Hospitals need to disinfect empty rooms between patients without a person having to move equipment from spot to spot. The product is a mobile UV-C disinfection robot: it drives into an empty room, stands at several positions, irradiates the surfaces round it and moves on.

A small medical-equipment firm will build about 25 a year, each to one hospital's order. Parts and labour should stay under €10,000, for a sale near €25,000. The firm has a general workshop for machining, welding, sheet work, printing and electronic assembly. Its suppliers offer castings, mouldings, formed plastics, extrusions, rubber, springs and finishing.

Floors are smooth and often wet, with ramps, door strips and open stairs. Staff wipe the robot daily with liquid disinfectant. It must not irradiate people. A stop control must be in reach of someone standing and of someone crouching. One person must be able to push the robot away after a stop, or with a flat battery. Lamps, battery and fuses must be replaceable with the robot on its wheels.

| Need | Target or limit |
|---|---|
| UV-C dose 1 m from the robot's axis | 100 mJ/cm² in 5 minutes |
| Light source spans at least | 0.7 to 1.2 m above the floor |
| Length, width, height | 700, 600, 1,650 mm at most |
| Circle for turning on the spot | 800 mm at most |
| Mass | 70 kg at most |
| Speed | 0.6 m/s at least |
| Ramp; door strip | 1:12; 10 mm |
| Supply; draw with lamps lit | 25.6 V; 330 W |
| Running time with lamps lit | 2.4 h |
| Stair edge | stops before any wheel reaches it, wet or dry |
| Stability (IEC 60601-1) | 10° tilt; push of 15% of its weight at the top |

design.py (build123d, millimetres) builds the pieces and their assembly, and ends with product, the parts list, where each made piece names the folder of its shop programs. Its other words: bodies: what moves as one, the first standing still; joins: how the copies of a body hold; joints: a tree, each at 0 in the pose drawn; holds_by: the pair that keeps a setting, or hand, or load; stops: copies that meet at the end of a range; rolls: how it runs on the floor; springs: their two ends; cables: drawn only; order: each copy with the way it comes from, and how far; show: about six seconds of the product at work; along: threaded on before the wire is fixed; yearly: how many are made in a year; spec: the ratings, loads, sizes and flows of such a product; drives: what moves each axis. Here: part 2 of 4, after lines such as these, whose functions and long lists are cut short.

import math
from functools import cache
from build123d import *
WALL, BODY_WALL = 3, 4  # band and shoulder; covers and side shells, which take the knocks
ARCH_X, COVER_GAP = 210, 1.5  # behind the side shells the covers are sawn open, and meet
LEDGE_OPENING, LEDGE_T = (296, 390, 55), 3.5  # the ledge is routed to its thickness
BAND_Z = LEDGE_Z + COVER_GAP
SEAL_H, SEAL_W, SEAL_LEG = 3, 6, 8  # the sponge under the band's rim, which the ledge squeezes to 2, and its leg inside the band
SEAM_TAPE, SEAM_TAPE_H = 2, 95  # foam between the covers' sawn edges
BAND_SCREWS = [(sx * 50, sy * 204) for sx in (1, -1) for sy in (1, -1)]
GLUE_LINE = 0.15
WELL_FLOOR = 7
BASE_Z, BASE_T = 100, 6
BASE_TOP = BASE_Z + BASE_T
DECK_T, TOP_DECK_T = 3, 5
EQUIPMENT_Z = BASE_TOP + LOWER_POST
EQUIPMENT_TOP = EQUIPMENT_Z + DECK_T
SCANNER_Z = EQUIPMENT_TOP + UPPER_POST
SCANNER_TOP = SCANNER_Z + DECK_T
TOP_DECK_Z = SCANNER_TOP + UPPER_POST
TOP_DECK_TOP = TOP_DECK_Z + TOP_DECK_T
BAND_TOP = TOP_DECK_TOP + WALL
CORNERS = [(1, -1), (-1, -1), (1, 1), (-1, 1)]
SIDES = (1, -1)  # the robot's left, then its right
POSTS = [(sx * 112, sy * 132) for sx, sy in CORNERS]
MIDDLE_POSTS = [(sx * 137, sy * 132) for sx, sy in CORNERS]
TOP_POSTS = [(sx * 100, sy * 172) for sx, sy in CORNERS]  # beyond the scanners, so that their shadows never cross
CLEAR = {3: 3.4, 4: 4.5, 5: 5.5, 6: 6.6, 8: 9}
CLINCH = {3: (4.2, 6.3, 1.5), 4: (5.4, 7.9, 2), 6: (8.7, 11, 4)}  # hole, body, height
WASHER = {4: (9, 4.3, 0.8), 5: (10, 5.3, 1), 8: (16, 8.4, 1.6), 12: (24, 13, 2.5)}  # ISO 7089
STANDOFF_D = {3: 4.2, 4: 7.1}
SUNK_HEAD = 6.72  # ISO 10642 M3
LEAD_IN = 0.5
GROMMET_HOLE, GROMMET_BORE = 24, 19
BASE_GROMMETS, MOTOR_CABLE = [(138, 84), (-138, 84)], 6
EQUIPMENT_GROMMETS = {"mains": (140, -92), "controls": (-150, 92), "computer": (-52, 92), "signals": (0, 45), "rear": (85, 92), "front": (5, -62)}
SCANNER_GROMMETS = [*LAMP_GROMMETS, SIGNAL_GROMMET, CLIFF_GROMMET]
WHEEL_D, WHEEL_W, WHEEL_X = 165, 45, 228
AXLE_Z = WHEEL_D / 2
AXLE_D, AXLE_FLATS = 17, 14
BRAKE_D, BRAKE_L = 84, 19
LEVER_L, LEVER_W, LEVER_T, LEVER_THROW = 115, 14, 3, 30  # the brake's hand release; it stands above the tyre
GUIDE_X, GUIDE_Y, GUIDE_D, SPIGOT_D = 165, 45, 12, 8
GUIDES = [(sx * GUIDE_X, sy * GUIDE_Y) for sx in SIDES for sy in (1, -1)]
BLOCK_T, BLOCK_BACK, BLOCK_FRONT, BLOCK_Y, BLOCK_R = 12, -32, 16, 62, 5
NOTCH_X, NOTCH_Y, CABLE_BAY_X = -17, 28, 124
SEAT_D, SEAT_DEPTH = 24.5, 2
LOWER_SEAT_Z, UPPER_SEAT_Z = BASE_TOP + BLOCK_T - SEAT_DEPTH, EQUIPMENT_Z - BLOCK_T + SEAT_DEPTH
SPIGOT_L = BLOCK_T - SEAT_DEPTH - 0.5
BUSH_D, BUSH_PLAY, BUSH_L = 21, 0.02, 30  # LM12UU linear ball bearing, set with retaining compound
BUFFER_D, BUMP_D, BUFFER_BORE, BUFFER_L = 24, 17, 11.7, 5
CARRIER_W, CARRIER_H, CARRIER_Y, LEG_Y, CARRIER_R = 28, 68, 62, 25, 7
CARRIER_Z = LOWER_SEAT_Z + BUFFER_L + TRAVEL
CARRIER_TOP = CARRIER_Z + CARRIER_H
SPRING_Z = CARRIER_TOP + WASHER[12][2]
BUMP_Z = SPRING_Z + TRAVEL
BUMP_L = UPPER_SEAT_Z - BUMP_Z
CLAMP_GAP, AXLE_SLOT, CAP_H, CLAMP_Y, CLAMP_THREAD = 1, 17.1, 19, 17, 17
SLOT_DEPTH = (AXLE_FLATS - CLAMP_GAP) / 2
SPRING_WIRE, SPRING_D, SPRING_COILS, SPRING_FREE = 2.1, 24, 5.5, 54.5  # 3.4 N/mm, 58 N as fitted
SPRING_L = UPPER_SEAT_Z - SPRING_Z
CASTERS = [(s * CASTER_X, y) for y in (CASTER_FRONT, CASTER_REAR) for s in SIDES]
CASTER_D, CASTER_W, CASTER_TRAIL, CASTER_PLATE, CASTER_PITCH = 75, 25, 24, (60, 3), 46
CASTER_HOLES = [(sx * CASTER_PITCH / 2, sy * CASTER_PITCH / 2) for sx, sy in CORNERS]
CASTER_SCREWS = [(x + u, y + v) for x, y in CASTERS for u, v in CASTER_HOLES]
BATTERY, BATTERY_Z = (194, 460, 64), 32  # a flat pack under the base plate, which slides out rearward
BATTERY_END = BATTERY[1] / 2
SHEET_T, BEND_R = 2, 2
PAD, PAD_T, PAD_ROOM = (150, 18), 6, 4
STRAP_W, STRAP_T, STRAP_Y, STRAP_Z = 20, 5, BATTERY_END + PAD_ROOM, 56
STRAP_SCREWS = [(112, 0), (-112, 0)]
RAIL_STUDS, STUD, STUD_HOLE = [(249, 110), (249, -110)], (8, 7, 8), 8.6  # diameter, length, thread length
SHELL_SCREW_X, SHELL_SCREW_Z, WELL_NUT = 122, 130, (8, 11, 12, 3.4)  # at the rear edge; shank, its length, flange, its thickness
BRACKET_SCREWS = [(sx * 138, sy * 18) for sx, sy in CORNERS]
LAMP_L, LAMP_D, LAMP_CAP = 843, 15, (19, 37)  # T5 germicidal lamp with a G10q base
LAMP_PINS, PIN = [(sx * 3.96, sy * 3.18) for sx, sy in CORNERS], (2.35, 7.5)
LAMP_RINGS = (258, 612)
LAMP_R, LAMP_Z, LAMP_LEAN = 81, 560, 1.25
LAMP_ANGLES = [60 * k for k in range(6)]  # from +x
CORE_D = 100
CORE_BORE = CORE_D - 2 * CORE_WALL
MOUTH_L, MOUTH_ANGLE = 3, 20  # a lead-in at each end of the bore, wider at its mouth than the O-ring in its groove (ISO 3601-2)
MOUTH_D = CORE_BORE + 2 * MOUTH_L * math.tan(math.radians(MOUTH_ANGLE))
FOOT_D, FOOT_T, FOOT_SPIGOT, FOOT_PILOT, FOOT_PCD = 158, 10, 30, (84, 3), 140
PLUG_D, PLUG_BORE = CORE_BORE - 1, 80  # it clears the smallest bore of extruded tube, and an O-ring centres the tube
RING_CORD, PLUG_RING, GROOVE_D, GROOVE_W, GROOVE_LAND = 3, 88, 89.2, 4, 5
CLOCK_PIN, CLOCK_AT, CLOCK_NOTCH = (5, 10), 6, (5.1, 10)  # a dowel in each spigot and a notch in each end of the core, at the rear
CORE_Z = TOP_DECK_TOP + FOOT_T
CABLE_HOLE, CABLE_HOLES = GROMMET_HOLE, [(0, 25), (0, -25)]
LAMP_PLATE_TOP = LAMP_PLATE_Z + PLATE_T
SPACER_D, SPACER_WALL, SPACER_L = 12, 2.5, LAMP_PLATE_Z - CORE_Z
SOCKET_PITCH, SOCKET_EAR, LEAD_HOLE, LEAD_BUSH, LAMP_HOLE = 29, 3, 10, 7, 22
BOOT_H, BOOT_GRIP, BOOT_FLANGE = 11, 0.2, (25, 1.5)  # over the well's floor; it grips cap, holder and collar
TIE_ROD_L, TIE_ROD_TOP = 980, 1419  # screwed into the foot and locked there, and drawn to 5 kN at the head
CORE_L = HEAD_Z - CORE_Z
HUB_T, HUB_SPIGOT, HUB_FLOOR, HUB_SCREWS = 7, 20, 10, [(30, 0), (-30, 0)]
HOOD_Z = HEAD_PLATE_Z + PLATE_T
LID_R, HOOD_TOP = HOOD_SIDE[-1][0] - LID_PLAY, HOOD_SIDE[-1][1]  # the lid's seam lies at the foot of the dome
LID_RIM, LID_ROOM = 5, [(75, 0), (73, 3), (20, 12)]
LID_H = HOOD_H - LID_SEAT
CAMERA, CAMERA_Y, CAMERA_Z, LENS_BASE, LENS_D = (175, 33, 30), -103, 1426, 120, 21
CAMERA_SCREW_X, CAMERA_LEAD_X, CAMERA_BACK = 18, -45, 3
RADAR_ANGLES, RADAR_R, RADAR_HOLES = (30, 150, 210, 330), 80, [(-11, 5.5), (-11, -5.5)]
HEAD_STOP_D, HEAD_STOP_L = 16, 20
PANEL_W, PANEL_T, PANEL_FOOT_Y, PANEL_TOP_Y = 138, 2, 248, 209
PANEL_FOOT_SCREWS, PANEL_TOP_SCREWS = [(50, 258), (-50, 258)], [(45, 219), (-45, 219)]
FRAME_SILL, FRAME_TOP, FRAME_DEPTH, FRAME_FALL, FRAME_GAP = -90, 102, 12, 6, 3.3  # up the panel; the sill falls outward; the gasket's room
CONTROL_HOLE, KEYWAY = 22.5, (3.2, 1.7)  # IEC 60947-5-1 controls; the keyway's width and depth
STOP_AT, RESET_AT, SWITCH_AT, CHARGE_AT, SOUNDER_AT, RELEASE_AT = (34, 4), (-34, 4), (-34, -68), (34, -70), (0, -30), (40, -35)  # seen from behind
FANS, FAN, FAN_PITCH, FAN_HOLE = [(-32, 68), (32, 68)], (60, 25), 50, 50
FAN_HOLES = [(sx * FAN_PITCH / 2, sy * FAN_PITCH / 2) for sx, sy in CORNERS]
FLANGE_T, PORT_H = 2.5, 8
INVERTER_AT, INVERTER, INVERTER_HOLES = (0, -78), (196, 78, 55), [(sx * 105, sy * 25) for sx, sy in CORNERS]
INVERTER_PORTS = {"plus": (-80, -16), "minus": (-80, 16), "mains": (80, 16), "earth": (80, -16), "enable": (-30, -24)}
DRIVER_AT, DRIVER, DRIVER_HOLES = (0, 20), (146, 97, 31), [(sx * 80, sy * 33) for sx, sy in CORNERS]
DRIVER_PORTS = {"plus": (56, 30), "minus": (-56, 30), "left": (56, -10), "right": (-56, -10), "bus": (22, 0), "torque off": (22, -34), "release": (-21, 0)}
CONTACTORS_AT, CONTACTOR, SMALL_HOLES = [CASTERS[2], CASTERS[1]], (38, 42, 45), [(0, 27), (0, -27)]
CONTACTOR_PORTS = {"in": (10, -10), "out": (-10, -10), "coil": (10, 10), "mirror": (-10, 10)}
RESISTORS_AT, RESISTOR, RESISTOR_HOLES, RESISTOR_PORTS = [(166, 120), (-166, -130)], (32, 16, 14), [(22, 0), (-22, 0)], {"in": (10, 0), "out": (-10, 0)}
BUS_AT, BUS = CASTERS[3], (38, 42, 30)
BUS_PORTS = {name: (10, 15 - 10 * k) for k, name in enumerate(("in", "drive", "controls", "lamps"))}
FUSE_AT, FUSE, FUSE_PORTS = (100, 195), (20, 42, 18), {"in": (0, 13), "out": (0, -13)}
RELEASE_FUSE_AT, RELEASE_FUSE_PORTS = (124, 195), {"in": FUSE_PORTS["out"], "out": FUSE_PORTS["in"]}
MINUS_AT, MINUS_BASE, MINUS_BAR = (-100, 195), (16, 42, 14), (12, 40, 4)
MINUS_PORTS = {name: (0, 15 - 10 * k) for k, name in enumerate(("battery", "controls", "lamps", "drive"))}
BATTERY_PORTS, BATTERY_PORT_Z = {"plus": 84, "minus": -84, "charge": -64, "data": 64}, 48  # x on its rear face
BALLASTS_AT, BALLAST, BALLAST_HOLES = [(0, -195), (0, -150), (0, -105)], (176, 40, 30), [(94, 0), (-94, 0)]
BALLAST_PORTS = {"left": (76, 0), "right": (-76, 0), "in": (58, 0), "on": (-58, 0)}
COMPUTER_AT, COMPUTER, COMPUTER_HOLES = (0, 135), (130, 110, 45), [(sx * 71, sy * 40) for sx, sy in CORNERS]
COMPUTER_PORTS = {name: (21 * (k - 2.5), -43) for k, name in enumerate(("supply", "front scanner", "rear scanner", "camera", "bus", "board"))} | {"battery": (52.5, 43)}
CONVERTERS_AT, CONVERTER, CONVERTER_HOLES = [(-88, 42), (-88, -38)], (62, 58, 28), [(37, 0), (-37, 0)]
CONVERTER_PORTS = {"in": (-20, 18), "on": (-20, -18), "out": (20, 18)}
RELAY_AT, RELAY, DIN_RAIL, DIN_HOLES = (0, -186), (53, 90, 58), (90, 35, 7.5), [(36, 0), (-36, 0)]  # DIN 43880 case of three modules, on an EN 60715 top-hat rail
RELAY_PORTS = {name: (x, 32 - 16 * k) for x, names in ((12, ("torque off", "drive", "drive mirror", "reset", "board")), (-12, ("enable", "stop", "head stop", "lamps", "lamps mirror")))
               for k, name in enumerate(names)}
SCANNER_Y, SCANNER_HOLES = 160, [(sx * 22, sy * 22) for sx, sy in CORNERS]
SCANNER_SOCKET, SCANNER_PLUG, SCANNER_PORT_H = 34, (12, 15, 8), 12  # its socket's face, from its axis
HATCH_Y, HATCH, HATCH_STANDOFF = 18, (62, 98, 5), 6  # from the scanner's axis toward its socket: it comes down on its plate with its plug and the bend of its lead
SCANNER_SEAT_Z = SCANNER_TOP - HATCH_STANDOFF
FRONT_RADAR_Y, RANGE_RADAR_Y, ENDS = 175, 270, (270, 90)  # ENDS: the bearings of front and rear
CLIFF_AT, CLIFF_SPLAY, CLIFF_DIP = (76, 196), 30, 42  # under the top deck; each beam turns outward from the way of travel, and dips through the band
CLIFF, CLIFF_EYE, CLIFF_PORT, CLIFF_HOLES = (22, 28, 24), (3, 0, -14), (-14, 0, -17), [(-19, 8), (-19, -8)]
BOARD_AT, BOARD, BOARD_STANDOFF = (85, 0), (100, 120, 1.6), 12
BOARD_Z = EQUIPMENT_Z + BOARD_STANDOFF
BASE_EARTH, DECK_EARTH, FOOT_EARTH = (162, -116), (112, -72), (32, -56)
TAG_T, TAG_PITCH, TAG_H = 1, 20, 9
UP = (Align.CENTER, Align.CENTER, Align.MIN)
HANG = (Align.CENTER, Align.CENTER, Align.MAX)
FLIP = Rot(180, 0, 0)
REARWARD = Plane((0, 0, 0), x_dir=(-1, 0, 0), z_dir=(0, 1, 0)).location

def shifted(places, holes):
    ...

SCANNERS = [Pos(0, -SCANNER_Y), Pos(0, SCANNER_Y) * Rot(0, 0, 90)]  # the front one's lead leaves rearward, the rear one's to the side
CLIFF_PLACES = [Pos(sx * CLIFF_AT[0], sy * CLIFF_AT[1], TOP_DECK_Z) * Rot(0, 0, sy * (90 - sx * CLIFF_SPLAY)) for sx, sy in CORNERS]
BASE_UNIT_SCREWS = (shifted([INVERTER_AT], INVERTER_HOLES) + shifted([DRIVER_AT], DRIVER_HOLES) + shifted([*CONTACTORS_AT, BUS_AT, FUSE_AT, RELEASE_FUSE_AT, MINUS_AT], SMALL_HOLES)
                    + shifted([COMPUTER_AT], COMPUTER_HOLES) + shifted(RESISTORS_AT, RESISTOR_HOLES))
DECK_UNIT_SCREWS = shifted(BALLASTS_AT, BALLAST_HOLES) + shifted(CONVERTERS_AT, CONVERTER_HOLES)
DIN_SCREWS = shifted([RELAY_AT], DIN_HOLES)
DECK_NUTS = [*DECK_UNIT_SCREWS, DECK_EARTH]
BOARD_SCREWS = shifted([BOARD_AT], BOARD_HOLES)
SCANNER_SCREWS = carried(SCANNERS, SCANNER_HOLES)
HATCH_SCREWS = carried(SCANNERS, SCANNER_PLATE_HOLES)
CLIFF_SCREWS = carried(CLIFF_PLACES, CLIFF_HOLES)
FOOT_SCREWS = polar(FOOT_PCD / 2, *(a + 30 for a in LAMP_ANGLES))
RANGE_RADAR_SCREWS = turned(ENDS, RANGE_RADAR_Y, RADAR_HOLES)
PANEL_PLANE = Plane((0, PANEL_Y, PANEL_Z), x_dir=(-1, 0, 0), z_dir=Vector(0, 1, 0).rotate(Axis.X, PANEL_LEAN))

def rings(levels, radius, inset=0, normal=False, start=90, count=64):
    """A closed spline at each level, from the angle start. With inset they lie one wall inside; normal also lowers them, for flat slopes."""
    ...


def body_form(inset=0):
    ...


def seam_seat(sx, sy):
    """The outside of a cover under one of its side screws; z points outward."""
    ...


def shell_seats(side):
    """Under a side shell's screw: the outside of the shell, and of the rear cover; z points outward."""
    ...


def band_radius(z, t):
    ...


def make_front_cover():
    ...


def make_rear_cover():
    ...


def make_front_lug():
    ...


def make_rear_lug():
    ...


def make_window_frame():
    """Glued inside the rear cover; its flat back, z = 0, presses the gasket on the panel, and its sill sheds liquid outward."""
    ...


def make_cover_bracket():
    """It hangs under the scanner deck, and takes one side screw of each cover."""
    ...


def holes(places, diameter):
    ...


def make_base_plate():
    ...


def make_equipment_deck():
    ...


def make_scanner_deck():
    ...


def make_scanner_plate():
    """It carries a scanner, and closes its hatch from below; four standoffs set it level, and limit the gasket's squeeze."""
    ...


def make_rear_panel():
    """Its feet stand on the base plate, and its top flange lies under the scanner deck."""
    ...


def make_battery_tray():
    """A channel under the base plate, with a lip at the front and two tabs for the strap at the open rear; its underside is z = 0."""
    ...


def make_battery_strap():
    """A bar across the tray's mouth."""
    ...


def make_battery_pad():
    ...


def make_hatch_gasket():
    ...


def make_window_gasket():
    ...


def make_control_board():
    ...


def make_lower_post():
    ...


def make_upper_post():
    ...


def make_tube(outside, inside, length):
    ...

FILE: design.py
def make_core():
    with BuildPart() as core:
        Cylinder(CORE_D / 2, CORE_L, align=UP)
        with Locations(FLIP, Pos(0, 0, CORE_L)):
            CounterSinkHole(CORE_BORE / 2, MOUTH_D / 2, CORE_L, 2 * MOUTH_ANGLE)
        with BuildSketch(Plane.XZ):
            with Locations((0, 0), (0, CORE_L)):
                SlotOverall(2 * CLOCK_NOTCH[1], CLOCK_NOTCH[0], rotation=90)
        extrude(amount=-CORE_D, mode=Mode.SUBTRACT)
    return core.part


def make_spacer():
    return make_tube(SPACER_D, SPACER_D - 2 * SPACER_WALL, SPACER_L)


def make_buffer():
    return make_tube(BUFFER_D, BUFFER_BORE, BUFFER_L)


def make_bump_stop():
    return make_tube(BUMP_D, BUFFER_BORE, BUMP_L)


def make_spring():
    return make_tube(SPRING_D, SPRING_D - 2 * SPRING_WIRE, SPRING_L)


# ================================================================ turned pieces
GUIDE_L = UPPER_SEAT_Z - LOWER_SEAT_Z
GUIDE_SPIGOT = SPIGOT_D - 0.03
GUIDE_THREAD, GUIDE_DRILL = 16, 20


def spigot(length):
    """The outline of a spigot for the core, from its shoulder: the O-ring's groove, then the lead-in."""
    near, far = length - GROOVE_LAND - GROOVE_W, length - GROOVE_LAND
    return [(PLUG_D / 2, 0), (PLUG_D / 2, near), (GROOVE_D / 2, near), (GROOVE_D / 2, far), (PLUG_D / 2, far), (PLUG_D / 2, length - 1), (PLUG_D / 2 - 1, length), (PLUG_BORE / 2, length)]


FOOT_PROFILE = [(0, -FOOT_PILOT[1]), (FOOT_PILOT[0] / 2 - LEAD_IN, -FOOT_PILOT[1]), (FOOT_PILOT[0] / 2, LEAD_IN - FOOT_PILOT[1]), (FOOT_PILOT[0] / 2, 0),
                (FOOT_D / 2 - LEAD_IN, 0), (FOOT_D / 2, LEAD_IN), (FOOT_D / 2, FOOT_T - LEAD_IN), (FOOT_D / 2 - LEAD_IN, FOOT_T),
                *[(r, FOOT_T + z) for r, z in spigot(FOOT_SPIGOT)], (PLUG_BORE / 2, FOOT_T), (0, FOOT_T)]
HUB_PROFILE = [(0, HUB_T), (0, HUB_T - HUB_FLOOR), (PLUG_BORE / 2, HUB_T - HUB_FLOOR), *[(r, -z) for r, z in spigot(HUB_SPIGOT)[::-1]],
               (CORE_D / 2, 0), (CORE_D / 2, HUB_T - LEAD_IN), (CORE_D / 2 - LEAD_IN, HUB_T)]


def make_guide():
    """A ground shaft with a spigot and a tapped hole at each end; its middle is z = 0."""
    end, point = GUIDE_L / 2 + SPIGOT_L, 2.1 / math.tan(math.radians(59))
    with BuildPart() as guide:
        with BuildSketch(Plane.XZ):
            Polygon((0, 0), (GUIDE_D / 2, 0), (GUIDE_D / 2, GUIDE_L / 2 - 0.3), (GUIDE_D / 2 - 0.3, GUIDE_L / 2), (GUIDE_SPIGOT / 2, GUIDE_L / 2), (GUIDE_SPIGOT / 2, end - LEAD_IN),
                    (GUIDE_SPIGOT / 2 - LEAD_IN, end), (2.5, end), (2.5, end - GUIDE_THREAD), (2.1, end - GUIDE_THREAD), (2.1, end - GUIDE_DRILL), (0, end - GUIDE_DRILL - point), align=None)
        revolve(axis=Axis.Z)
        mirror(about=Plane.XY)
    return guide.part


def make_column_foot():
    with BuildPart() as foot:
        with BuildSketch(Plane.XZ):
            Polygon(*FOOT_PROFILE, align=None)
        revolve(axis=Axis.Z)
        Hole(4)
        with Locations(FOOT_EARTH):
            Hole(2)
        with Locations(*FOOT_SCREWS):
            Hole(CLEAR[6] / 2)
        with Locations(*CABLE_HOLES):
            Hole(CABLE_HOLE / 2)
        with Locations(Pos(0, PLUG_D / 2, FOOT_T + CLOCK_AT) * REARWARD):
            Hole(CLOCK_PIN[0] / 2, CLOCK_PIN[1])
    return foot.part


def make_head_hub():
    with BuildPart() as hub:
        with BuildSketch(Plane.XZ):
            Polygon(*HUB_PROFILE, align=None)
        revolve(axis=Axis.Z)
        Hole(CLEAR[8] / 2)
        with Locations(*HUB_SCREWS):
            Hole(2.5)
        with Locations(*CABLE_HOLES):
            Hole(CABLE_HOLE / 2)
        with Locations(Pos(0, PLUG_D / 2, -CLOCK_AT) * REARWARD):
            Hole(CLOCK_PIN[0] / 2, CLOCK_PIN[1])
    return hub.part


def make_lid():
    """The low dome on the hood; its seat is z = 0."""
    with BuildPart() as lid:
        with BuildSketch(Plane.XZ):
            with BuildLine():
                Polyline((0, LID_H), (0, LID_ROOM[-1][1]), *LID_ROOM[::-1], (LID_R - LEAD_IN, 0), (LID_R, LEAD_IN), (LID_R, LID_RIM))
                TangentArc((0, LID_H), (LID_R, LID_RIM), tangent=(1, 0))
            make_face()
        revolve(axis=Axis.Z)
    return lid.part


# ================================================================ milled pieces
def block_outline():
    half = [(NOTCH_X, NOTCH_Y), (BLOCK_FRONT, NOTCH_Y), (BLOCK_FRONT, BLOCK_Y), (BLOCK_BACK, BLOCK_Y)]
    with BuildSketch() as outline:
        with BuildLine():
            FilletPolyline(*half, *[(x, -y) for x, y in half[::-1]], radius=BLOCK_R, close=True)
        make_face()
    return outline.sketch


def make_guide_block():
    """It sets the two guides of one wheel; the notch passes the carrier's leg."""
    outline = block_outline()
    with BuildPart() as block:
        with BuildSketch():
            add(outline)
        extrude(amount=BLOCK_T)
        with Locations((0, GUIDE_Y, BLOCK_T), (0, -GUIDE_Y, BLOCK_T)):
            CounterBoreHole(SPIGOT_D / 2, SEAT_D / 2, SEAT_DEPTH)
        with Locations((0, GUIDE_Y, BLOCK_T - SEAT_DEPTH), (0, -GUIDE_Y, BLOCK_T - SEAT_DEPTH)):
            Cone(SPIGOT_D / 2, SPIGOT_D / 2 + 0.3, 0.3, align=HANG, mode=Mode.SUBTRACT)
    return block.part


def carrier_outline():
    """Seen along the axle, which lies at the origin."""
    low, high = CARRIER_Z - AXLE_Z, CARRIER_TOP - AXLE_Z
    half = [(LEG_Y, CLAMP_GAP / 2, 2), (LEG_Y, low, CARRIER_R), (CARRIER_Y, low, 2), (CARRIER_Y, high, 2)]
    corners = half + [(-y, z, r) for y, z, r in half[::-1]]
    with BuildSketch() as outline:
        with BuildLine():
            FilletPolyline(*[c[:2] for c in corners], radius=[c[2] for c in corners], close=True)
        make_face()
    return outline.sketch


def make_carrier():
    outline, low, high = carrier_outline(), CARRIER_Z - AXLE_Z, CARRIER_TOP - AXLE_Z
    with BuildPart() as carrier:
        with BuildSketch(Plane.YZ):
            add(outline)
        extrude(amount=CARRIER_W / 2, both=True)
        Box(CARRIER_W, AXLE_SLOT, AXLE_FLATS, mode=Mode.SUBTRACT)
        for y in (GUIDE_Y, -GUIDE_Y):
            with Locations(Pos(0, y, high), Pos(0, y, low) * FLIP):
                CounterSinkHole(BUSH_D / 2, BUSH_D / 2 + LEAD_IN, CARRIER_H, 90)
        with Locations((0, CLAMP_Y, CLAMP_GAP / 2), (0, -CLAMP_Y, CLAMP_GAP / 2)):
            Cylinder(3, CLAMP_THREAD, align=UP, mode=Mode.SUBTRACT)
            Cylinder(2.5, CLAMP_THREAD + 4, align=UP, mode=Mode.SUBTRACT)
    return carrier.part


def make_axle_cap():
    """Its clamping face is z = 0."""
    with BuildPart() as cap:
        with BuildSketch():
            RectangleRounded(CARRIER_W, 2 * LEG_Y, 2)
        extrude(amount=-CAP_H)
        Box(CARRIER_W, AXLE_SLOT, SLOT_DEPTH, align=HANG, mode=Mode.SUBTRACT)
        with Locations((0, CLAMP_Y), (0, -CLAMP_Y)):
            Hole(CLEAR[6] / 2)
    return cap.part


# ================================================================ bought: fasteners
KEY = {2.5: 2, 3: 2.5, 4: 3, 5: 4, 6: 5}


def make_screw(d, length, head, key, depth):
    """head: the outline of the head, from the shank up to the top."""
    with BuildPart() as screw:
        with BuildSketch(Plane.XZ):
            Polygon((0, -length), (0.4 * d, -length), (d / 2, 0.1 * d - length), *head, (0, head[-1][1]), align=None)
        revolve(axis=Axis.Z)
        with BuildSketch(Plane.XY.offset(head[-1][1])):
            RegularPolygon(key / 2, 6, major_radius=False)
        extrude(amount=-depth, mode=Mode.SUBTRACT)
    return screw.part


@cache
def make_cap_screw(d, length):
    r = {3: 5.5, 4: 7, 5: 8.5, 6: 10}[d] / 2
    return make_screw(d, length, [(d / 2, 0), (r, 0), (r, 0.9 * d), (0.9 * r, d)], KEY[d], 0.55 * d)


@cache
def make_button_screw(d, length):
    r, h = {3: 5.7, 4: 7.6, 5: 9.5, 6: 10.5}[d] / 2, 0.55 * d
    return make_screw(d, length, [(d / 2, 0), (r, 0), (r, 0.15 * h), (0.9 * r, 0.4 * h), (0.7 * r, 0.75 * h), (0.48 * r, h)], {3: 2, 4: 2.5, 5: 3, 6: 4}[d], 0.6 * h)


@cache
def make_sunk_screw(length):
    return make_screw(3, length, [(1.5, -1.86), (SUNK_HEAD / 2, 0)], 2, 1.3)


@cache
def make_clinch_nut(d):
    shank, body, height = CLINCH[d]
    with BuildPart() as nut:
        Cylinder(body / 2, height, align=UP)
        Cylinder(shank / 2, 0.9, align=HANG)
        Hole(d / 2)
    return nut.part


def make_insert(d, length):
    with BuildPart() as insert:
        Cylinder(d / 2 + 0.5, length, align=HANG)
        Hole(d / 2)
    return insert.part


def make_lock_nut():
    with BuildPart() as nut:
        with BuildSketch():
            RegularPolygon(6.5, 6, major_radius=False)
        extrude(amount=6.8)
        with Locations((0, 0, 6.8)):
            Cone(6.1, 5.2, 2.4, align=UP)
        Hole(4)
    return nut.part


def make_tie_rod():
    with BuildPart() as rod:
        Cylinder(4, TIE_ROD_L, align=HANG)
    return rod.part


def make_bush():
    """A sealed linear ball bearing; its outer end is z = 0."""
    with BuildPart() as bush:
        Cylinder((BUSH_D - BUSH_PLAY) / 2, BUSH_L, align=HANG)
        chamfer(bush.edges().filter_by(GeomType.CIRCLE), LEAD_IN)
        Hole(GUIDE_D / 2 + 0.03)
    return bush.part


def make_clock_pin():
    with BuildPart() as pin:
        Cylinder(CLOCK_PIN[0] / 2, CLOCK_PIN[1], align=UP)
        chamfer(pin.edges().filter_by(GeomType.CIRCLE), LEAD_IN)
    return pin.part


def make_o_ring(bore):
    with BuildPart() as ring:
        Torus((bore + RING_CORD) / 2, RING_CORD / 2)
    return ring.part


def make_shell_stud():
    d, length, thread_length = STUD
    return make_screw(5, thread_length, [(2.5, 0), (d / 2, 0), (d / 2, length - 3), (d / 2 - 1.5, length)], 3, 3)


def make_well_nut():
    """As drawn up by its screw, with a bulge behind the wall; its flange stands on z = 0, and spaces the side shell from the cover."""
    shank, length, flange, thickness = WELL_NUT
    return make_revolved([(2, thickness), (flange / 2, thickness), (flange / 2, 0), (shank / 2, 0), (shank / 2, -BODY_WALL), (shank / 2 + 1, -BODY_WALL - 1.5),
                          (shank / 2, -BODY_WALL - 3), (shank / 2, -length), (2, -length)])


def make_lamp_boot():
    """A sleeve over the joint of lamp and holder; its flange lies on the well's floor, z = 0."""
    inside, outside = LAMP_CAP[0] / 2 - BOOT_GRIP, LAMP_HOLE / 2 + BOOT_GRIP
    return make_revolved([(inside, -WELL_FLOOR), (outside - LEAD_IN, -WELL_FLOOR), (outside, 1 - WELL_FLOOR), (outside, 0), (BOOT_FLANGE[0] / 2, 0), (BOOT_FLANGE[0] / 2, BOOT_FLANGE[1]),
                          (outside, BOOT_FLANGE[1] + 1), (outside - LEAD_IN, BOOT_H), (inside + LEAD_IN, BOOT_H), (inside, BOOT_H - 1)])


@cache
def make_grommet(sheet, bore=GROMMET_BORE):
    """It grips a sheet that stands on z = 0."""
    lip = 2.5 if sheet < 5 else 1.5
    with BuildPart() as grommet:
        Cylinder(GROMMET_HOLE / 2, sheet, align=UP)
        with Locations((0, 0, -lip), (0, 0, sheet)):
            Cylinder(GROMMET_HOLE / 2 + 1.5, lip, align=UP)
        Hole(bore / 2)
    return grommet.part


# ================================================================ bought: sealing strips
def make_band_seal():
    """A sponge section, joined to a ring. Its leg sticks inside the band; its foot fills the gap under the rim, and is bevelled so that the covers slide in beneath it."""
    low, high, inside = BAND_Z - SEAL_H, BAND_Z + SEAL_LEG, WALL + 0.05
    section = [(0, BAND_Z), (0, low + 1.5), (1.5, low), (SEAL_W - 1.5, low), (SEAL_W, low + 1.5), (SEAL_W, high), (inside, high), (inside, BAND_Z)]  # inset from the band's outside, z
    edges = [rings([z, z + 1], lambda k, t: band_radius(z + k, t), inset, start=180)[0].edge() for inset, z in section]
    with BuildPart() as seal:
        add(Solid(Shell([Face.make_surface_from_curves(a, b) for a, b in zip(edges, edges[1:] + edges[:1])])))
    return seal.part


def make_seam_tape():
    """It sticks on one cover's sawn edge, across the ledge and down the wall, and the other cover presses on it."""
    with BuildPart() as tape:
        with BuildSketch(Plane.XZ.offset(COVER_GAP / 2)):
            with Locations((ARCH_X, SCANNER_TOP + LEDGE_T)):
                Rectangle(ARCH_X - LEDGE_OPENING[0] / 2, SEAM_TAPE_H, align=Align.MAX)
        extrude(amount=-SEAM_TAPE)
        add(body_form(), mode=Mode.INTERSECT)
        add(body_form(BODY_WALL), mode=Mode.SUBTRACT)
    return tape.part


# ================================================================ bought: hub motor (z points outward from the wheel's middle)
AXLE_SHOULDER = GUIDE_X + CARRIER_W / 2 - WHEEL_X
AXLE_END = AXLE_SHOULDER - CARRIER_W - 2
MOTOR_BEARINGS, BRAKE_DISC = (-23, 12), (-31.5, -29)
LEVER_Z, LEVER_BORE, LEVER_RING = AXLE_SHOULDER + 6, BRAKE_D - 6, BRAKE_D + 6
MAGNET_R, MAGNET_L, YOKE_T = 58, 24, 4


def make_revolved(profile):
    with BuildPart() as part:
        with BuildSketch(Plane.XZ):
            Polygon(*profile, align=None)
        revolve(axis=Axis.Z)
    return part.part


def make_motor_axle():
    with BuildPart() as axle:
        with Locations((0, 0, AXLE_END)):
            Cylinder(AXLE_D / 2, MOTOR_BEARINGS[1] + 10 - AXLE_END, align=UP)
            Cylinder(4.5, 6, align=UP, mode=Mode.SUBTRACT)
        with Locations(*[(s * (AXLE_FLATS / 2 + 2), 0, AXLE_END) for s in SIDES]):
            Box(4, AXLE_D, AXLE_SHOULDER - AXLE_END, align=UP, mode=Mode.SUBTRACT)
    return axle.part


def make_motor_stator():
    """27 wound teeth on a spider."""
    with BuildPart() as stator:
        with BuildSketch(Plane.XZ):
            Polygon((8.5, -13), (11, -13), (11, -3), (34, -3), (34, -12), (40, -12), (40, 12), (34, 12), (34, 3), (11, 3), (11, 12), (8.5, 12), align=None)
        revolve(axis=Axis.Z)
        with BuildSketch():
            with PolarLocations(46.5, 27):
                Rectangle(15, 7)
        extrude(amount=12, both=True)
    return stator.part


def make_motor_encoder():
    return make_tube(60, 22, 4)


def make_motor_magnets():
    """30 poles, bonded into a ring."""
    with BuildPart() as ring:
        Cylinder(MAGNET_R, MAGNET_L)
        Hole(54.8)
        with PolarLocations(55, 30):
            Box(4, 1.5, MAGNET_L, mode=Mode.SUBTRACT)
    return ring.part

def make_motor_yoke():
    """The steel ring behind the magnets, which carries their flux from pole to pole; it is cast into the shell."""
    with BuildPart() as yoke:
        Cylinder(MAGNET_R + YOKE_T, MAGNET_L)
        Hole(MAGNET_R)
    return yoke.part


def make_motor_shell():
    pocket = [(MAGNET_R + out, end * MAGNET_L / 2) for out, end in ((0, 1), (YOKE_T, 1), (YOKE_T, -1), (0, -1))]
    return make_revolved([(0, 26), (0, 23), (14.6, 23), (14.6, 22), (17.5, 22), (17.5, 12), (22, 12), (24, 19), (MAGNET_R, 17), *pocket, (MAGNET_R, -18),
                          (66, -18), (66, 22.5), (62, 22.5), (58, 21), (30, 23), (22, 26)])


def make_motor_cover():
    with BuildPart() as cover:
        with BuildSketch(Plane.XZ):
            Polygon((9, -26), (22, -26), (30, -23), (56, -21), (58, -22.5), (66, -22.5), (66, -18), (24, -18), (22, -13), (17.5, -13), (17.5, -23), (14.6, -23), (14.6, -24), (9, -24), align=None)
        revolve(axis=Axis.Z)
        with Locations((0, 0, -22.5)):
            with PolarLocations(62, 6):
                Cylinder(3, 2, align=HANG)
    return cover.part


def make_motor_brake():
    """Magnet, springs, armature and end plate as one piece, keyed on the axle: without current they clamp the disc"""
    back, r = AXLE_SHOULDER + 3, BRAKE_D / 2
    near, far, floor = LEVER_Z - 0.05, LEVER_Z + LEVER_T + 0.05, LEVER_BORE / 2 - 0.05
    groove = [(r, near), (floor, near), (floor, far), (r, far)]
    return make_revolved([(AXLE_D / 2, back), (r, back), *groove, (r, back + BRAKE_L), (15, back + BRAKE_L), (15, BRAKE_DISC[1] + 0.1), (r - 4, BRAKE_DISC[1] + 0.1),
                          (r - 4, BRAKE_DISC[0] - 0.1), (AXLE_D / 2, BRAKE_DISC[0] - 0.1)])


def make_motor_brake_lever():
    """The hand release: a cam ring that draws the armature back, and latches at both ends of its throw."""
    with BuildPart() as lever:
        with BuildSketch(Plane.XY.offset(LEVER_Z)):
            Circle(LEVER_RING / 2)
            with Locations((-LEVER_L / 2, 0)):
                SlotCenterToCenter(LEVER_L, LEVER_W)
            Circle(LEVER_BORE / 2, mode=Mode.SUBTRACT)
        extrude(amount=LEVER_T)
        with Locations((-LEVER_L, 0, LEVER_Z)):
            Cylinder(LEVER_W / 2 - 1, 25, align=UP)
    return lever.part


def make_motor_brake_disc():
    """The friction disc, on a hub that turns with the motor's cover."""
    r = BRAKE_D / 2 - 5
    return make_revolved([(10, BRAKE_DISC[0]), (r, BRAKE_DISC[0]), (r, BRAKE_DISC[1]), (14, BRAKE_DISC[1]), (14, -26), (10, -26)])


def make_tyre():
    with BuildPart() as tyre:
        Cylinder(WHEEL_D / 2, WHEEL_W)
        fillet(tyre.edges().filter_by(GeomType.CIRCLE), 10)
        Hole(66)
    return tyre.part


# ================================================================ bought: caster (z = 0 is its mounting face)
CASTER_AXLE_Z = CASTER_D / 2 - BASE_Z


def make_caster_plate():
    with BuildPart() as plate:
        with BuildSketch():
            RectangleRounded(CASTER_PLATE[0], CASTER_PLATE[0], 6)
            holes(CASTER_HOLES, CLEAR[6])
        extrude(amount=-CASTER_PLATE[1])
        Cylinder(21, 10, align=HANG)
        Cylinder(6, 17, align=HANG)
        with Locations((0, 0, -15.1)):
            Cylinder(11, 3, align=HANG)
    return plate.part


def make_caster_fork():
    with BuildPart() as fork:
        with Locations((0, 0, -10.05)):
            Cylinder(22, 5, align=HANG)
        with BuildSketch(Plane.YZ.offset(CASTER_W / 2 + 1.5)):
            Polygon((-13, -12), (CASTER_TRAIL - 8, CASTER_AXLE_Z - 4), (CASTER_TRAIL + 9, CASTER_AXLE_Z), (CASTER_TRAIL + 4, -32), (14, -12), align=None)
            with Locations((CASTER_TRAIL, CASTER_AXLE_Z)):
                Circle(9.5)
        leg = extrude(amount=2.5)
        mirror(leg, about=Plane.YZ)
        with Locations((0, CASTER_TRAIL, CASTER_AXLE_Z)):
            Cylinder(4, CASTER_W + 10, rotation=(0, 90, 0))
        Cylinder(6.05, 16, align=HANG, mode=Mode.SUBTRACT)
    return fork.part


def make_caster_wheel():
    with BuildPart() as wheel:
        Cylinder(CASTER_D / 2, CASTER_W)
        fillet(wheel.edges().filter_by(GeomType.CIRCLE), 6)
        with Locations((0, 0, CASTER_W / 2), (0, 0, -CASTER_W / 2)):
            Cylinder(27, 8, mode=Mode.SUBTRACT)
        Cylinder(11, CASTER_W + 2.8)
        Hole(4.05)
    return wheel.part


# ================================================================ bought: lamp and socket
def make_lamp_tube():
    with BuildPart() as tube:
        with Locations((0, 0, LAMP_CAP[1])):
            Cylinder(LAMP_D / 2, LAMP_L - 2 * LAMP_CAP[1], align=UP)
            Hole(LAMP_D / 2 - 1, LAMP_L)
    return tube.part


def make_lamp_caps():
    """Both ceramic caps and the four pins, with the two return wires and the rings that hold them to the tube."""
    with BuildPart() as caps:
        with Locations((0, 0, 0), (0, 0, LAMP_L - LAMP_CAP[1])):
            Cylinder(LAMP_CAP[0] / 2, LAMP_CAP[1], align=UP)
        with Locations(*LAMP_PINS):
            Cylinder(PIN[0] / 2, PIN[1], align=HANG)
        with Locations(*[(0, s * (LAMP_D / 2 + 0.8), 1) for s in SIDES]):
            Cylinder(0.7, LAMP_L - 2, align=UP)
        for z in LAMP_RINGS:
            with BuildSketch(Plane.XY.offset(z)):
                Circle(LAMP_CAP[0] / 2)
                Circle(LAMP_D / 2, mode=Mode.SUBTRACT)
            extrude(amount=1.5, both=True)
    return caps.part


def make_lamp_electrode():
    with BuildPart() as electrode:
        with BuildSketch():
            SlotOverall(11, 4, rotation=90)
        extrude(amount=16)
        with Locations((0, 3, 16), (0, -3, 16)):
            Cylinder(0.5, 12, align=UP)
        with Locations((0, 0, 28)):
            Cylinder(1.6, 8, rotation=(90, 0, 0))
    return electrode.part


def make_lamp_socket():
    """G10q holder; its contacts float, and follow the lamp's lean. Its bush takes the leads through the plate."""
    height = LAMP_Z - LAMP_PLATE_TOP
    seat = Plane(Pos(0, 0, height) * Rot(0, -LAMP_LEAN, 0))
    with BuildPart() as socket:
        with BuildSketch():
            SlotCenterToCenter(SOCKET_PITCH, 9, rotation=90)
            holes([(0, SOCKET_PITCH / 2), (0, -SOCKET_PITCH / 2)], CLEAR[3])
        extrude(amount=SOCKET_EAR)
        Cylinder(LAMP_CAP[0] / 2, height + 1, align=UP)
        Cylinder(LEAD_HOLE / 2 - 0.4, LEAD_BUSH, align=HANG)
        split(bisect_by=seat, keep=Keep.BOTTOM)
        with BuildSketch(seat):
            with Locations(*LAMP_PINS):
                Circle(PIN[0] / 2)
        extrude(amount=-PIN[1] - 1, mode=Mode.SUBTRACT)
    return socket.part


# ================================================================ bought: electrics
def make_unit(size, screws, ports, port=(14, 10), fins=0):
    """A cased unit on a flange, with a shrouded, keyed socket on top for each cable."""
    with BuildPart() as unit:
        with BuildSketch():
            RectangleRounded(*size[:2], 3)
        extrude(amount=size[2])
        if fins:
            with Locations((0, 0, size[2])):
                with GridLocations(7, 0, fins, 1):
                    Box(4, size[1], 5, align=HANG, mode=Mode.SUBTRACT)
        if screws:
            with BuildSketch():
                RectangleRounded(*[max(2 * max(abs(h[i]) for h in screws) + 12, size[i] - 2) for i in (0, 1)], 3)
                holes(screws, CLEAR[4])
            extrude(amount=FLANGE_T)
        if ports:
            with Locations(*[(x, y, size[2] - 5) for x, y in ports.values()]):
                Box(*port, PORT_H + 5, align=UP)
            with Locations(*[(x + port[0] / 2, y, size[2] + 2) for x, y in ports.values()]):
                Box(2, 3, PORT_H, align=UP, mode=Mode.SUBTRACT)
    return unit.part


def make_battery():
    """Its keyed sockets and its handle are on the rear face."""
    with BuildPart() as battery:
        with BuildSketch():
            RectangleRounded(*BATTERY[:2], 10)
        extrude(amount=BATTERY[2])
        fillet(battery.edges().group_by(Axis.Z)[0] + battery.edges().group_by(Axis.Z)[-1], 4)
        with Locations(*[Pos(x, BATTERY_END, BATTERY_PORT_Z) * REARWARD for x in BATTERY_PORTS.values()]):
            Cylinder(8, 2 * PORT_H)
        with BuildSketch(Plane.XY.offset(BATTERY_PORT_Z)):
            with Locations((0, BATTERY_END)):
                RectangleRounded(96, 48, 10)
                RectangleRounded(84, 38, 5, mode=Mode.SUBTRACT)
        extrude(amount=5, both=True)
    return battery.part


def make_minus_bar():
    """The conductor, with a terminal post for each return; it lies on an insulating base."""
    with BuildPart() as bar:
        Box(*MINUS_BAR, align=UP)
        with Locations(*[(x, y, MINUS_BAR[2]) for x, y in MINUS_PORTS.values()]):
            Cylinder(3.5, PORT_H, align=UP)
    return bar.part


def make_earth_tag():
    """Toothed, with a crimp barrel on each side of its screw."""
    with BuildPart() as tag:
        with BuildSketch():
            SlotCenterToCenter(TAG_PITCH, 9)
            holes([(0, 0)], WASHER[4][1])
        extrude(amount=TAG_T)
        with GridLocations(TAG_PITCH, 0, 2, 1):
            Cylinder(2.5, TAG_H, align=UP)
    return tag.part


def make_din_rail():
    length, width, height = DIN_RAIL
    with BuildPart() as rail:
        Box(length, width - 8, height, align=UP)
        with Locations((0, 0, height)):
            Box(length, width, 1, align=HANG)
        with Locations((0, 0, 1)):
            Box(length, width - 10, height, align=UP, mode=Mode.SUBTRACT)
        with Locations(*DIN_HOLES):
            Hole(CLEAR[4] / 2)
    return rail.part


def make_safety_relay():
    """Its foot clips round the rail's lips, whose top is z = 0."""
    case = make_unit(RELAY, [], RELAY_PORTS)
    with BuildPart() as relay:
        add(case)
        y = DIN_RAIL[1] / 2
        with Locations((0, y + 0.6, 0), (0, -y - 0.6, 0)):
            Box(RELAY[0] - 6, 4, 12, align=UP, mode=Mode.SUBTRACT)
        with BuildSketch(Plane.YZ):
            Polygon((y, 12), (y, -1), (y - 0.6, -1), (y + 0.3, -3), (y + 1.2, -3), (y + 1.2, 12), align=None)
            mirror(about=Plane.YZ)
        extrude(amount=RELAY[0] / 2 - 4, both=True)
    return relay.part


def make_scanner():
    with BuildPart() as scanner:
        with BuildSketch():
            RectangleRounded(56, 56, 7)
        extrude(amount=24)
        with Locations((0, 0, 24)):
            Cone(27, 25, 27, align=UP)
        fillet(scanner.edges().sort_by(Axis.Z)[-1], 4)
        with Locations((0, SCANNER_SOCKET, SCANNER_PORT_H)):
            Box(14, 12, 9, align=(Align.CENTER, Align.MAX, Align.CENTER))
            Box(*SCANNER_PLUG, align=(Align.CENTER, Align.MIN, Align.CENTER))
        with Locations(*SCANNER_HOLES):
            Cylinder(1.5, 7, align=UP, mode=Mode.SUBTRACT)
    return scanner.part


def make_camera():
    """Its face is y = 0."""
    with BuildPart() as camera:
        with BuildSketch(Plane.XZ):
            SlotOverall(CAMERA[0], CAMERA[2])
        extrude(amount=-CAMERA[1])
        fillet(camera.edges().group_by(Axis.Y)[0], 1.5)
        with BuildSketch(Plane.XZ):
            with GridLocations(LENS_BASE, 0, 2, 1):
                Circle(LENS_D / 2)
        extrude(amount=-4, mode=Mode.SUBTRACT)
        with BuildSketch(Plane.XZ.offset(-CAMERA[1])):
            with GridLocations(2 * CAMERA_SCREW_X, 0, 2, 1):
                Circle(1.5)
        extrude(amount=7, mode=Mode.SUBTRACT)
    return camera.part


def make_camera_lens():
    return make_revolved([(0, 0), (LENS_D / 2, 0), (LENS_D / 2, 3.6), (8.5, 3.6), (6, 1.6), (4, 2.4), (0, 3)])


def make_cliff_sensor():
    """It hangs under z = 0, and looks along +x and down; sender and receiver lie side by side, and its socket is at the back."""
    face = Plane(Pos(CLIFF_EYE) * Rot(0, 90 + CLIFF_DIP, 0))
    with BuildPart() as sensor:
        Box(*CLIFF, align=HANG)
        split(bisect_by=face, keep=Keep.BOTTOM)
        with BuildSketch(face):
            with GridLocations(0, CLIFF[1] / 2, 1, 2):
                Circle(5)
        extrude(amount=-1.5, mode=Mode.SUBTRACT)
        with BuildSketch():
            Rectangle(5 - CLIFF_HOLES[0][0], CLIFF[1], align=(Align.MAX, Align.CENTER))
            holes(CLIFF_HOLES, CLEAR[3])
        extrude(amount=-FLANGE_T)
        with Locations(CLIFF_PORT):
            Box(6, 7, 6, align=(Align.MIN, Align.CENTER, Align.CENTER))
    return sensor.part


def make_radar(ports=(6, -6)):
    """It looks along +x."""
    with BuildPart() as radar:
        Box(8, 22, 24, align=UP)
        Box(16, 22, FLANGE_T, align=(Align.MAX, Align.CENTER, Align.MIN))
        with Locations(*[(-4, y, 17) for y in ports]):
            Box(6, 7, 6)
        with Locations(*RADAR_HOLES):
            Hole(CLEAR[3] / 2)
    return radar.part


def make_fan():
    """Its outlet face is z = 0."""
    with BuildPart() as fan:
        with BuildSketch():
            RectangleRounded(FAN[0], FAN[0], 4)
            Circle(FAN[0] / 2 - 2, mode=Mode.SUBTRACT)
            holes(FAN_HOLES, 4)
        extrude(amount=-FAN[1])
        Cylinder(12, FAN[1] - 2, align=HANG)
        with Locations(Rot(0, 0, 0), Rot(0, 0, 90)):
            Box(FAN[0] - 2, 3, 2.5, align=HANG)
        with Locations(*[Rot(0, 0, a) * Pos(18.5, 0, -13) * Rot(40, 0, 0) for a in range(0, 360, 72)]):
            Box(15, 15, 1.2)
    return fan.part


BARREL = 14  # length of the M22 x 1.5 thread of a panel control
BARREL_END = BARREL - PANEL_T
CONTROL_BLOCK, SWITCH_BLOCK = (34, 30, 36), (48, 48, 54)
SWITCH_KNOB_R, RELEASE_KNOB_R = 18, 14.5


def make_control(head, d=22, length=BARREL, key=KEYWAY[0] - 0.3):
    """A head on a threaded barrel, with a key against turning."""
    turned_part = make_revolved([(0, -length), (d / 2, -length), (d / 2, 0), *head])
    with BuildPart() as control:
        add(turned_part)
        Box(key, d / 2 + 1.5, PANEL_T - 0.3, align=(Align.CENTER, Align.MIN, Align.MAX))
    return control.part


def make_small_stop_button():
    """Its two contacts lie in its barrel."""
    return make_control([(11.5, 0), (11.5, 6), (9, 7), (9, 10), (20, 11), (20, 15), (16, 19), (8, 20.5), (0, 21)], HEAD_STOP_D, HEAD_STOP_L, 1.7)


def make_stop_button():
    return make_control([(15, 0), (15, 9), (11, 10), (11, 17), (20, 18), (20, 24), (16, 29), (8, 31.5), (0, 32)])


def make_reset_button():
    return make_control([(14.5, 0), (14.5, 8), (13, 10), (11.5, 10), (11.5, 9), (0, 9)])


def make_charge_socket():
    return make_control([(15, 0), (15, 3), (11, 3), (11, 9), (9, 9), (9, -4), (0, -4)])


def make_sounder():
    return make_control([(14.5, 0), (14.5, 6), (12, 9), (4, 9), (4, 4), (0, 4)])


def make_switch_knob(radius):
    boss = make_control([(radius, 0), (radius, 6), (radius - 3, 9), (0, 9)])
    with BuildPart() as knob:
        add(boss)
        with BuildSketch(Plane.XY.offset(9)):
            SlotOverall(2 * radius - 6, 9, rotation=90)
        extrude(amount=14)
    return knob.part


def make_contact_block(size):
    """The fixing nut and the contacts behind a panel control; z = 0 bears on the wall."""
    with BuildPart() as block:
        Cylinder(15, 7, align=HANG)
        with Locations((0, 0, -7)):
            Box(*size[:2], size[2] - 7, align=HANG)
        Cylinder(11, BARREL, align=HANG, mode=Mode.SUBTRACT)
    return block.part


def make_back_shell():
    """The fixing nut of a socket or sounder, drawn out into a sleeve that covers the terminals and guides the leads."""
    return make_revolved([(11, 0), (15, 0), (15, -7), (13, -7), (13, -24), (7, -32), (4.5, -32), (4.5, -29), (11, -21)])


# ================================================================ places
def at(places, z, turn=Rot(0, 0, 0)):
    return [Pos(x, y, z) * turn for x, y in places]


def on_panel(places, height):
    return [PANEL_PLANE.location * Pos(x, y, height) for x, y in places]


def seam_places(height):
    return [seam_seat(sx, sy).offset(height).location for sx, sy in CORNERS]


def strap_places(height):
    return [Pos(x, STRAP_Y + height, STRAP_Z) * REARWARD for x, _ in STRAP_SCREWS]


def shell_screw_places(height):
    return [shell_seats(s)[0].offset(height).location for s in SIDES]


def each(places, piece):
    return [place * piece for place in places]


SIDE_TURNS = [Rot(0, 0, 0), Rot(0, 0, 180)]
MOTOR_PLACES = [turn * Pos(WHEEL_X, 0, AXLE_Z) * Rot(0, 90, 0) for turn in SIDE_TURNS]
BEARING_PLACES = [place * Pos(0, 0, z) for place in MOTOR_PLACES for z in MOTOR_BEARINGS]
LAMP_PLACES = [Rot(0, 0, a) * Pos(LAMP_R, 0, LAMP_Z) * Rot(0, -LAMP_LEAN, 0) for a in LAMP_ANGLES]
CLAMP_SCREWS = [(s * GUIDE_X, y) for s in SIDES for y in (CLAMP_Y, -CLAMP_Y)]
CAMERA_BACK_Y = CAMERA_Y + CAMERA[1]
PILOT_Z = TOP_DECK_TOP - FOOT_PILOT[1]
EARTH_POINTS = [(*BASE_EARTH, BASE_TOP), (*DECK_EARTH, EQUIPMENT_TOP), (*FOOT_EARTH, CORE_Z)]
SCANNER_PLACES = [Pos(0, 0, SCANNER_SEAT_Z) * place for place in SCANNERS]
SCANNER_PORT_Z = SCANNER_SEAT_Z + SCANNER_PORT_H
RING_INSET = GROOVE_LAND + GROOVE_W / 2
LOOP_Z = HOOD_Z + 30  # the cables of camera and stop button lie in loops, so that the hood can be set aside

if __name__ == "__main__":
    m5x16, m4x8 = make_cap_screw(5, 16), make_cap_screw(4, 8)
    assembly = Compound(children=[
        Pos(0, 0, BASE_Z) * make_base_plate(),  # Base plate-1
        *each(at(BASE_GROMMETS, BASE_Z), make_grommet(BASE_T, MOTOR_CABLE)),  # Base grommet
        *each(at(CASTERS, BASE_Z), make_caster_plate()),  # Caster plate
        *each(at(CASTERS, BASE_Z), make_caster_fork()),  # Caster fork
        *each(at(shifted(CASTERS, [(0, CASTER_TRAIL)]), CASTER_D / 2, Rot(0, 90, 0)), make_caster_wheel()),  # Caster wheel
        *each(at(CASTER_SCREWS, BASE_Z - CASTER_PLATE[1], FLIP), make_button_screw(6, 10)),  # Caster screw
        *each(at(POSTS, BASE_TOP), make_lower_post()),  # Lower post
        *each([turn * Pos(GUIDE_X, 0, BASE_TOP) for turn in SIDE_TURNS] + [turn * Pos(GUIDE_X, 0, EQUIPMENT_Z) * FLIP for turn in SIDE_TURNS], make_guide_block()),  # Guide block
        *each(at(GUIDES, LOWER_SEAT_Z + GUIDE_L / 2), make_guide()),  # Guide
        *each(at(GUIDES, BASE_Z, FLIP), m5x16),  # Base screw
        *each(at(GUIDES, LOWER_SEAT_Z), make_buffer()),  # Buffer
        *each(at(GUIDES, BUMP_Z), make_bump_stop()),  # Bump stop
        *each(at(GUIDES, SPRING_Z), make_spring()),  # Spring
        *each(at(GUIDES, SPRING_Z - WASHER[12][2]), make_tube(*WASHER[12])),  # Spring seat
        *each([turn * Pos(GUIDE_X, 0, AXLE_Z) for turn in SIDE_TURNS], make_carrier()),  # Carrier
        *each(at(GUIDES, CARRIER_TOP) + at(GUIDES, CARRIER_Z, FLIP), make_bush()),  # Bush
        *each([turn * Pos(GUIDE_X, 0, AXLE_Z - CLAMP_GAP / 2) for turn in SIDE_TURNS], make_axle_cap()),  # Axle cap
        *each(at(CLAMP_SCREWS, AXLE_Z - CLAMP_GAP / 2 - CAP_H, FLIP), make_cap_screw(6, 30)),  # Clamp screw
        *each(MOTOR_PLACES, make_motor_axle()),  # Motor axle
        *each(MOTOR_PLACES, make_motor_stator()),  # Motor stator
        *each([place * Pos(0, 0, -10) for place in MOTOR_PLACES], make_motor_encoder()),  # Motor encoder
        *each(BEARING_PLACES, make_tube(22.8, AXLE_D, 10)),  # Motor bearing inner ring
        *each(BEARING_PLACES, make_tube(35, 22.9, 10)),  # Motor bearing outer ring
        *each(MOTOR_PLACES, make_motor_magnets()),  # Motor magnets
        *each(MOTOR_PLACES, make_motor_yoke()),  # Motor yoke
        *each(MOTOR_PLACES, make_motor_shell()),  # Motor shell
        *each(MOTOR_PLACES, make_motor_cover()),  # Motor cover
        *each(MOTOR_PLACES, make_motor_brake()),  # Motor brake
        *each(MOTOR_PLACES, make_motor_brake_disc()),  # Motor brake disc
        *each(MOTOR_PLACES, make_motor_brake_lever()),  # Motor brake lever
        *each(MOTOR_PLACES, make_tyre()),  # Tyre
        Pos(0, STRAP_Y, STRAP_Z) * REARWARD * make_battery_strap(),  # Battery strap-1
        Pos(0, STRAP_Y - PAD_T, STRAP_Z) * REARWARD * make_battery_pad(),  # Battery pad-1
        *each([place * FLIP for place in strap_places(-SHEET_T)], make_clinch_nut(4)),  # Strap nut
        *each(strap_places(STRAP_T), make_button_screw(4, 12)),  # Strap screw
        Pos(0, 0, BATTERY_Z) * make_battery(),  # Battery-1
        Pos(0, 0, BATTERY_Z - SHEET_T) * make_battery_tray(),  # Battery tray-1
        *each(at(POSTS, BASE_Z - SHEET_T, FLIP), make_cap_screw(5, 20)),  # Tray screw
        Pos(*INVERTER_AT, BASE_TOP) * make_unit(INVERTER, INVERTER_HOLES, INVERTER_PORTS, fins=19),  # Inverter-1
        Pos(*DRIVER_AT, BASE_TOP) * make_unit(DRIVER, DRIVER_HOLES, DRIVER_PORTS, (20, 12)),  # Motor driver-1
        *each(at(CONTACTORS_AT, BASE_TOP), make_unit(CONTACTOR, SMALL_HOLES, CONTACTOR_PORTS, (12, 10))),  # Contactor
        Pos(*BUS_AT, BASE_TOP) * make_unit(BUS, SMALL_HOLES, BUS_PORTS, (12, 8)),  # Distribution block-1
        Pos(*FUSE_AT, BASE_TOP) * make_unit(FUSE, SMALL_HOLES, FUSE_PORTS, (12, 10)),  # Fuse holder-1
        Pos(*RELEASE_FUSE_AT, BASE_TOP) * make_unit(FUSE, SMALL_HOLES, RELEASE_FUSE_PORTS, (8, 8)),  # Release fuse holder-1
        Pos(*MINUS_AT, BASE_TOP) * make_unit(MINUS_BASE, SMALL_HOLES, {}),  # Minus bar base-1
        Pos(*MINUS_AT, BASE_TOP + MINUS_BASE[2]) * make_minus_bar(),  # Minus bar-1
        *each(at(RESISTORS_AT, BASE_TOP), make_unit(RESISTOR, RESISTOR_HOLES, RESISTOR_PORTS, (8, 8))),  # Precharge resistor
        Pos(*COMPUTER_AT, BASE_TOP) * make_unit(COMPUTER, COMPUTER_HOLES, COMPUTER_PORTS, fins=17),  # Computer-1
        Pos(*RELAY_AT, BASE_TOP) * make_din_rail(),  # DIN rail-1
        Pos(*RELAY_AT, BASE_TOP + DIN_RAIL[2]) * make_safety_relay(),  # Safety relay-1
        *each(at(BASE_UNIT_SCREWS, BASE_TOP + FLANGE_T) + at(DIN_SCREWS, BASE_TOP + 1), m4x8),  # Base unit screw
        *each([Rot(0, 0, a) * Pos(RANGE_RADAR_Y, 0, BASE_TOP) for a in ENDS], make_radar([0])),  # Range radar
        *each(CLIFF_PLACES, make_cliff_sensor()),  # Cliff sensor
        *each(at(RANGE_RADAR_SCREWS, BASE_TOP + FLANGE_T) + at(CLIFF_SCREWS, TOP_DECK_Z - FLANGE_T, FLIP), make_cap_screw(3, 8)),  # Sensor screw
        Pos(0, 0, EQUIPMENT_Z) * make_equipment_deck(),  # Equipment deck-1
        *each(at(DECK_NUTS, EQUIPMENT_Z, FLIP), make_clinch_nut(4)),  # Deck nut
        *each(at(BOARD_SCREWS, EQUIPMENT_Z), make_tube(STANDOFF_D[3], 3, BOARD_STANDOFF)),  # Board standoff
        *each(at(EQUIPMENT_GROMMETS.values(), EQUIPMENT_Z) + at(SCANNER_GROMMETS, SCANNER_Z), make_grommet(DECK_T)),  # Deck grommet
        *each(at(MIDDLE_POSTS, EQUIPMENT_TOP) + at(TOP_POSTS, SCANNER_TOP), make_upper_post()),  # Upper post
        *each(at(MIDDLE_POSTS, EQUIPMENT_Z, FLIP) + at(TOP_POSTS, SCANNER_Z, FLIP), m5x16),  # Post screw
        *each(at(POSTS + GUIDES, EQUIPMENT_TOP) + at(MIDDLE_POSTS, SCANNER_TOP) + at(TOP_POSTS, TOP_DECK_TOP), m5x16),  # Deck screw
        *each(at(BALLASTS_AT, EQUIPMENT_TOP), make_unit(BALLAST, BALLAST_HOLES, BALLAST_PORTS)),  # Ballast
        *each(at(CONVERTERS_AT, EQUIPMENT_TOP), make_unit(CONVERTER, CONVERTER_HOLES, CONVERTER_PORTS, fins=7)),  # Converter
        *each(at(DECK_UNIT_SCREWS, EQUIPMENT_TOP + FLANGE_T), m4x8),  # Deck unit screw
        Pos(*BOARD_AT, BOARD_Z) * make_control_board(),  # Control board-1
        *each(at(BOARD_SCREWS, BOARD_Z + BOARD[2]), make_cap_screw(3, 8)),  # Board screw
        Pos(0, 0, SCANNER_Z) * make_scanner_deck(),  # Scanner deck-1
        *each([place * Pos(0, 0, -DECK_T) for place in SCANNER_PLACES], make_scanner_plate()),  # Scanner plate
        *each([place * Pos(0, HATCH_Y) for place in SCANNER_PLACES], make_hatch_gasket()),  # Hatch gasket
        *each(SCANNER_PLACES, make_scanner()),  # Laser scanner
        *each(at(SCANNER_SCREWS, SCANNER_SEAT_Z - DECK_T, FLIP), make_cap_screw(3, 8)),  # Scanner screw
        *each(at(HATCH_SCREWS, SCANNER_TOP, FLIP), make_tube(STANDOFF_D[4], 4, HATCH_STANDOFF)),  # Hatch standoff
        *each(at(HATCH_SCREWS, SCANNER_SEAT_Z - DECK_T, FLIP), make_button_screw(4, 8)),  # Hatch screw
        *each(SIDE_TURNS, make_cover_bracket()),  # Cover bracket
        *each(at(BRACKET_SCREWS, SCANNER_Z) + seam_places(-BODY_WALL - GLUE_LINE), make_insert(4, 8)),  # Bracket insert
        *each(at(BRACKET_SCREWS, SCANNER_TOP), make_button_screw(4, 12)),  # Bracket screw
        *each(at(BAND_SCREWS, TOP_DECK_Z, FLIP), make_clinch_nut(4)),  # Band nut
        *each(at(BAND_SCREWS, BAND_TOP) + seam_places(0) + shell_screw_places(0), make_tube(*WASHER[4])),  # Cover washer
        *each(at(BAND_SCREWS, BAND_TOP + WASHER[4][2]) + seam_places(WASHER[4][2]), make_button_screw(4, 12)),  # Cover screw
        Pos(0, 0, 0) * make_front_cover(),  # Front cover-1
        Pos(0, 0, 0) * make_rear_cover(),  # Rear cover-1
        Pos(0, 0, 0) * make_front_lug(),  # Front lug-1
        Pos(0, 0, 0) * make_rear_lug(),  # Rear lug-1
        *each(SIDE_TURNS, make_seam_tape()),  # Seam tape

        PANEL_PLANE.offset(PANEL_T + FRAME_GAP).location * make_window_frame(),  # Window frame-1
        PANEL_PLANE.offset(PANEL_T).location * make_window_gasket(),  # Window gasket-1
        PANEL_PLANE.location * make_rear_panel(),  # Rear panel-1
        *each(at(PANEL_FOOT_SCREWS, BASE_TOP + PANEL_T), make_clinch_nut(4)),  # Panel foot nut
        *each(at(PANEL_FOOT_SCREWS, BASE_Z, FLIP), make_button_screw(4, 12)),  # Panel foot screw
        *each(at(PANEL_TOP_SCREWS, SCANNER_Z - PANEL_T, FLIP), make_clinch_nut(3)),  # Panel top nut
        *each(at(PANEL_TOP_SCREWS, SCANNER_TOP), make_sunk_screw(12)),  # Panel top screw
        on_panel([STOP_AT], PANEL_T)[0] * make_stop_button(),  # Stop button-1
        on_panel([RESET_AT], PANEL_T)[0] * make_reset_button(),  # Reset button-1
        on_panel([SWITCH_AT], PANEL_T)[0] * make_switch_knob(SWITCH_KNOB_R),  # Main switch knob-1
        on_panel([RELEASE_AT], PANEL_T)[0] * make_switch_knob(RELEASE_KNOB_R),  # Brake release knob-1
        on_panel([CHARGE_AT], PANEL_T)[0] * make_charge_socket(),  # Charge socket-1
        on_panel([SOUNDER_AT], PANEL_T)[0] * make_sounder(),  # Sounder-1
        *each(on_panel([STOP_AT, RESET_AT, RELEASE_AT], 0), make_contact_block(CONTROL_BLOCK)),  # Contact block
        on_panel([SWITCH_AT], 0)[0] * make_contact_block(SWITCH_BLOCK),  # Main switch-1
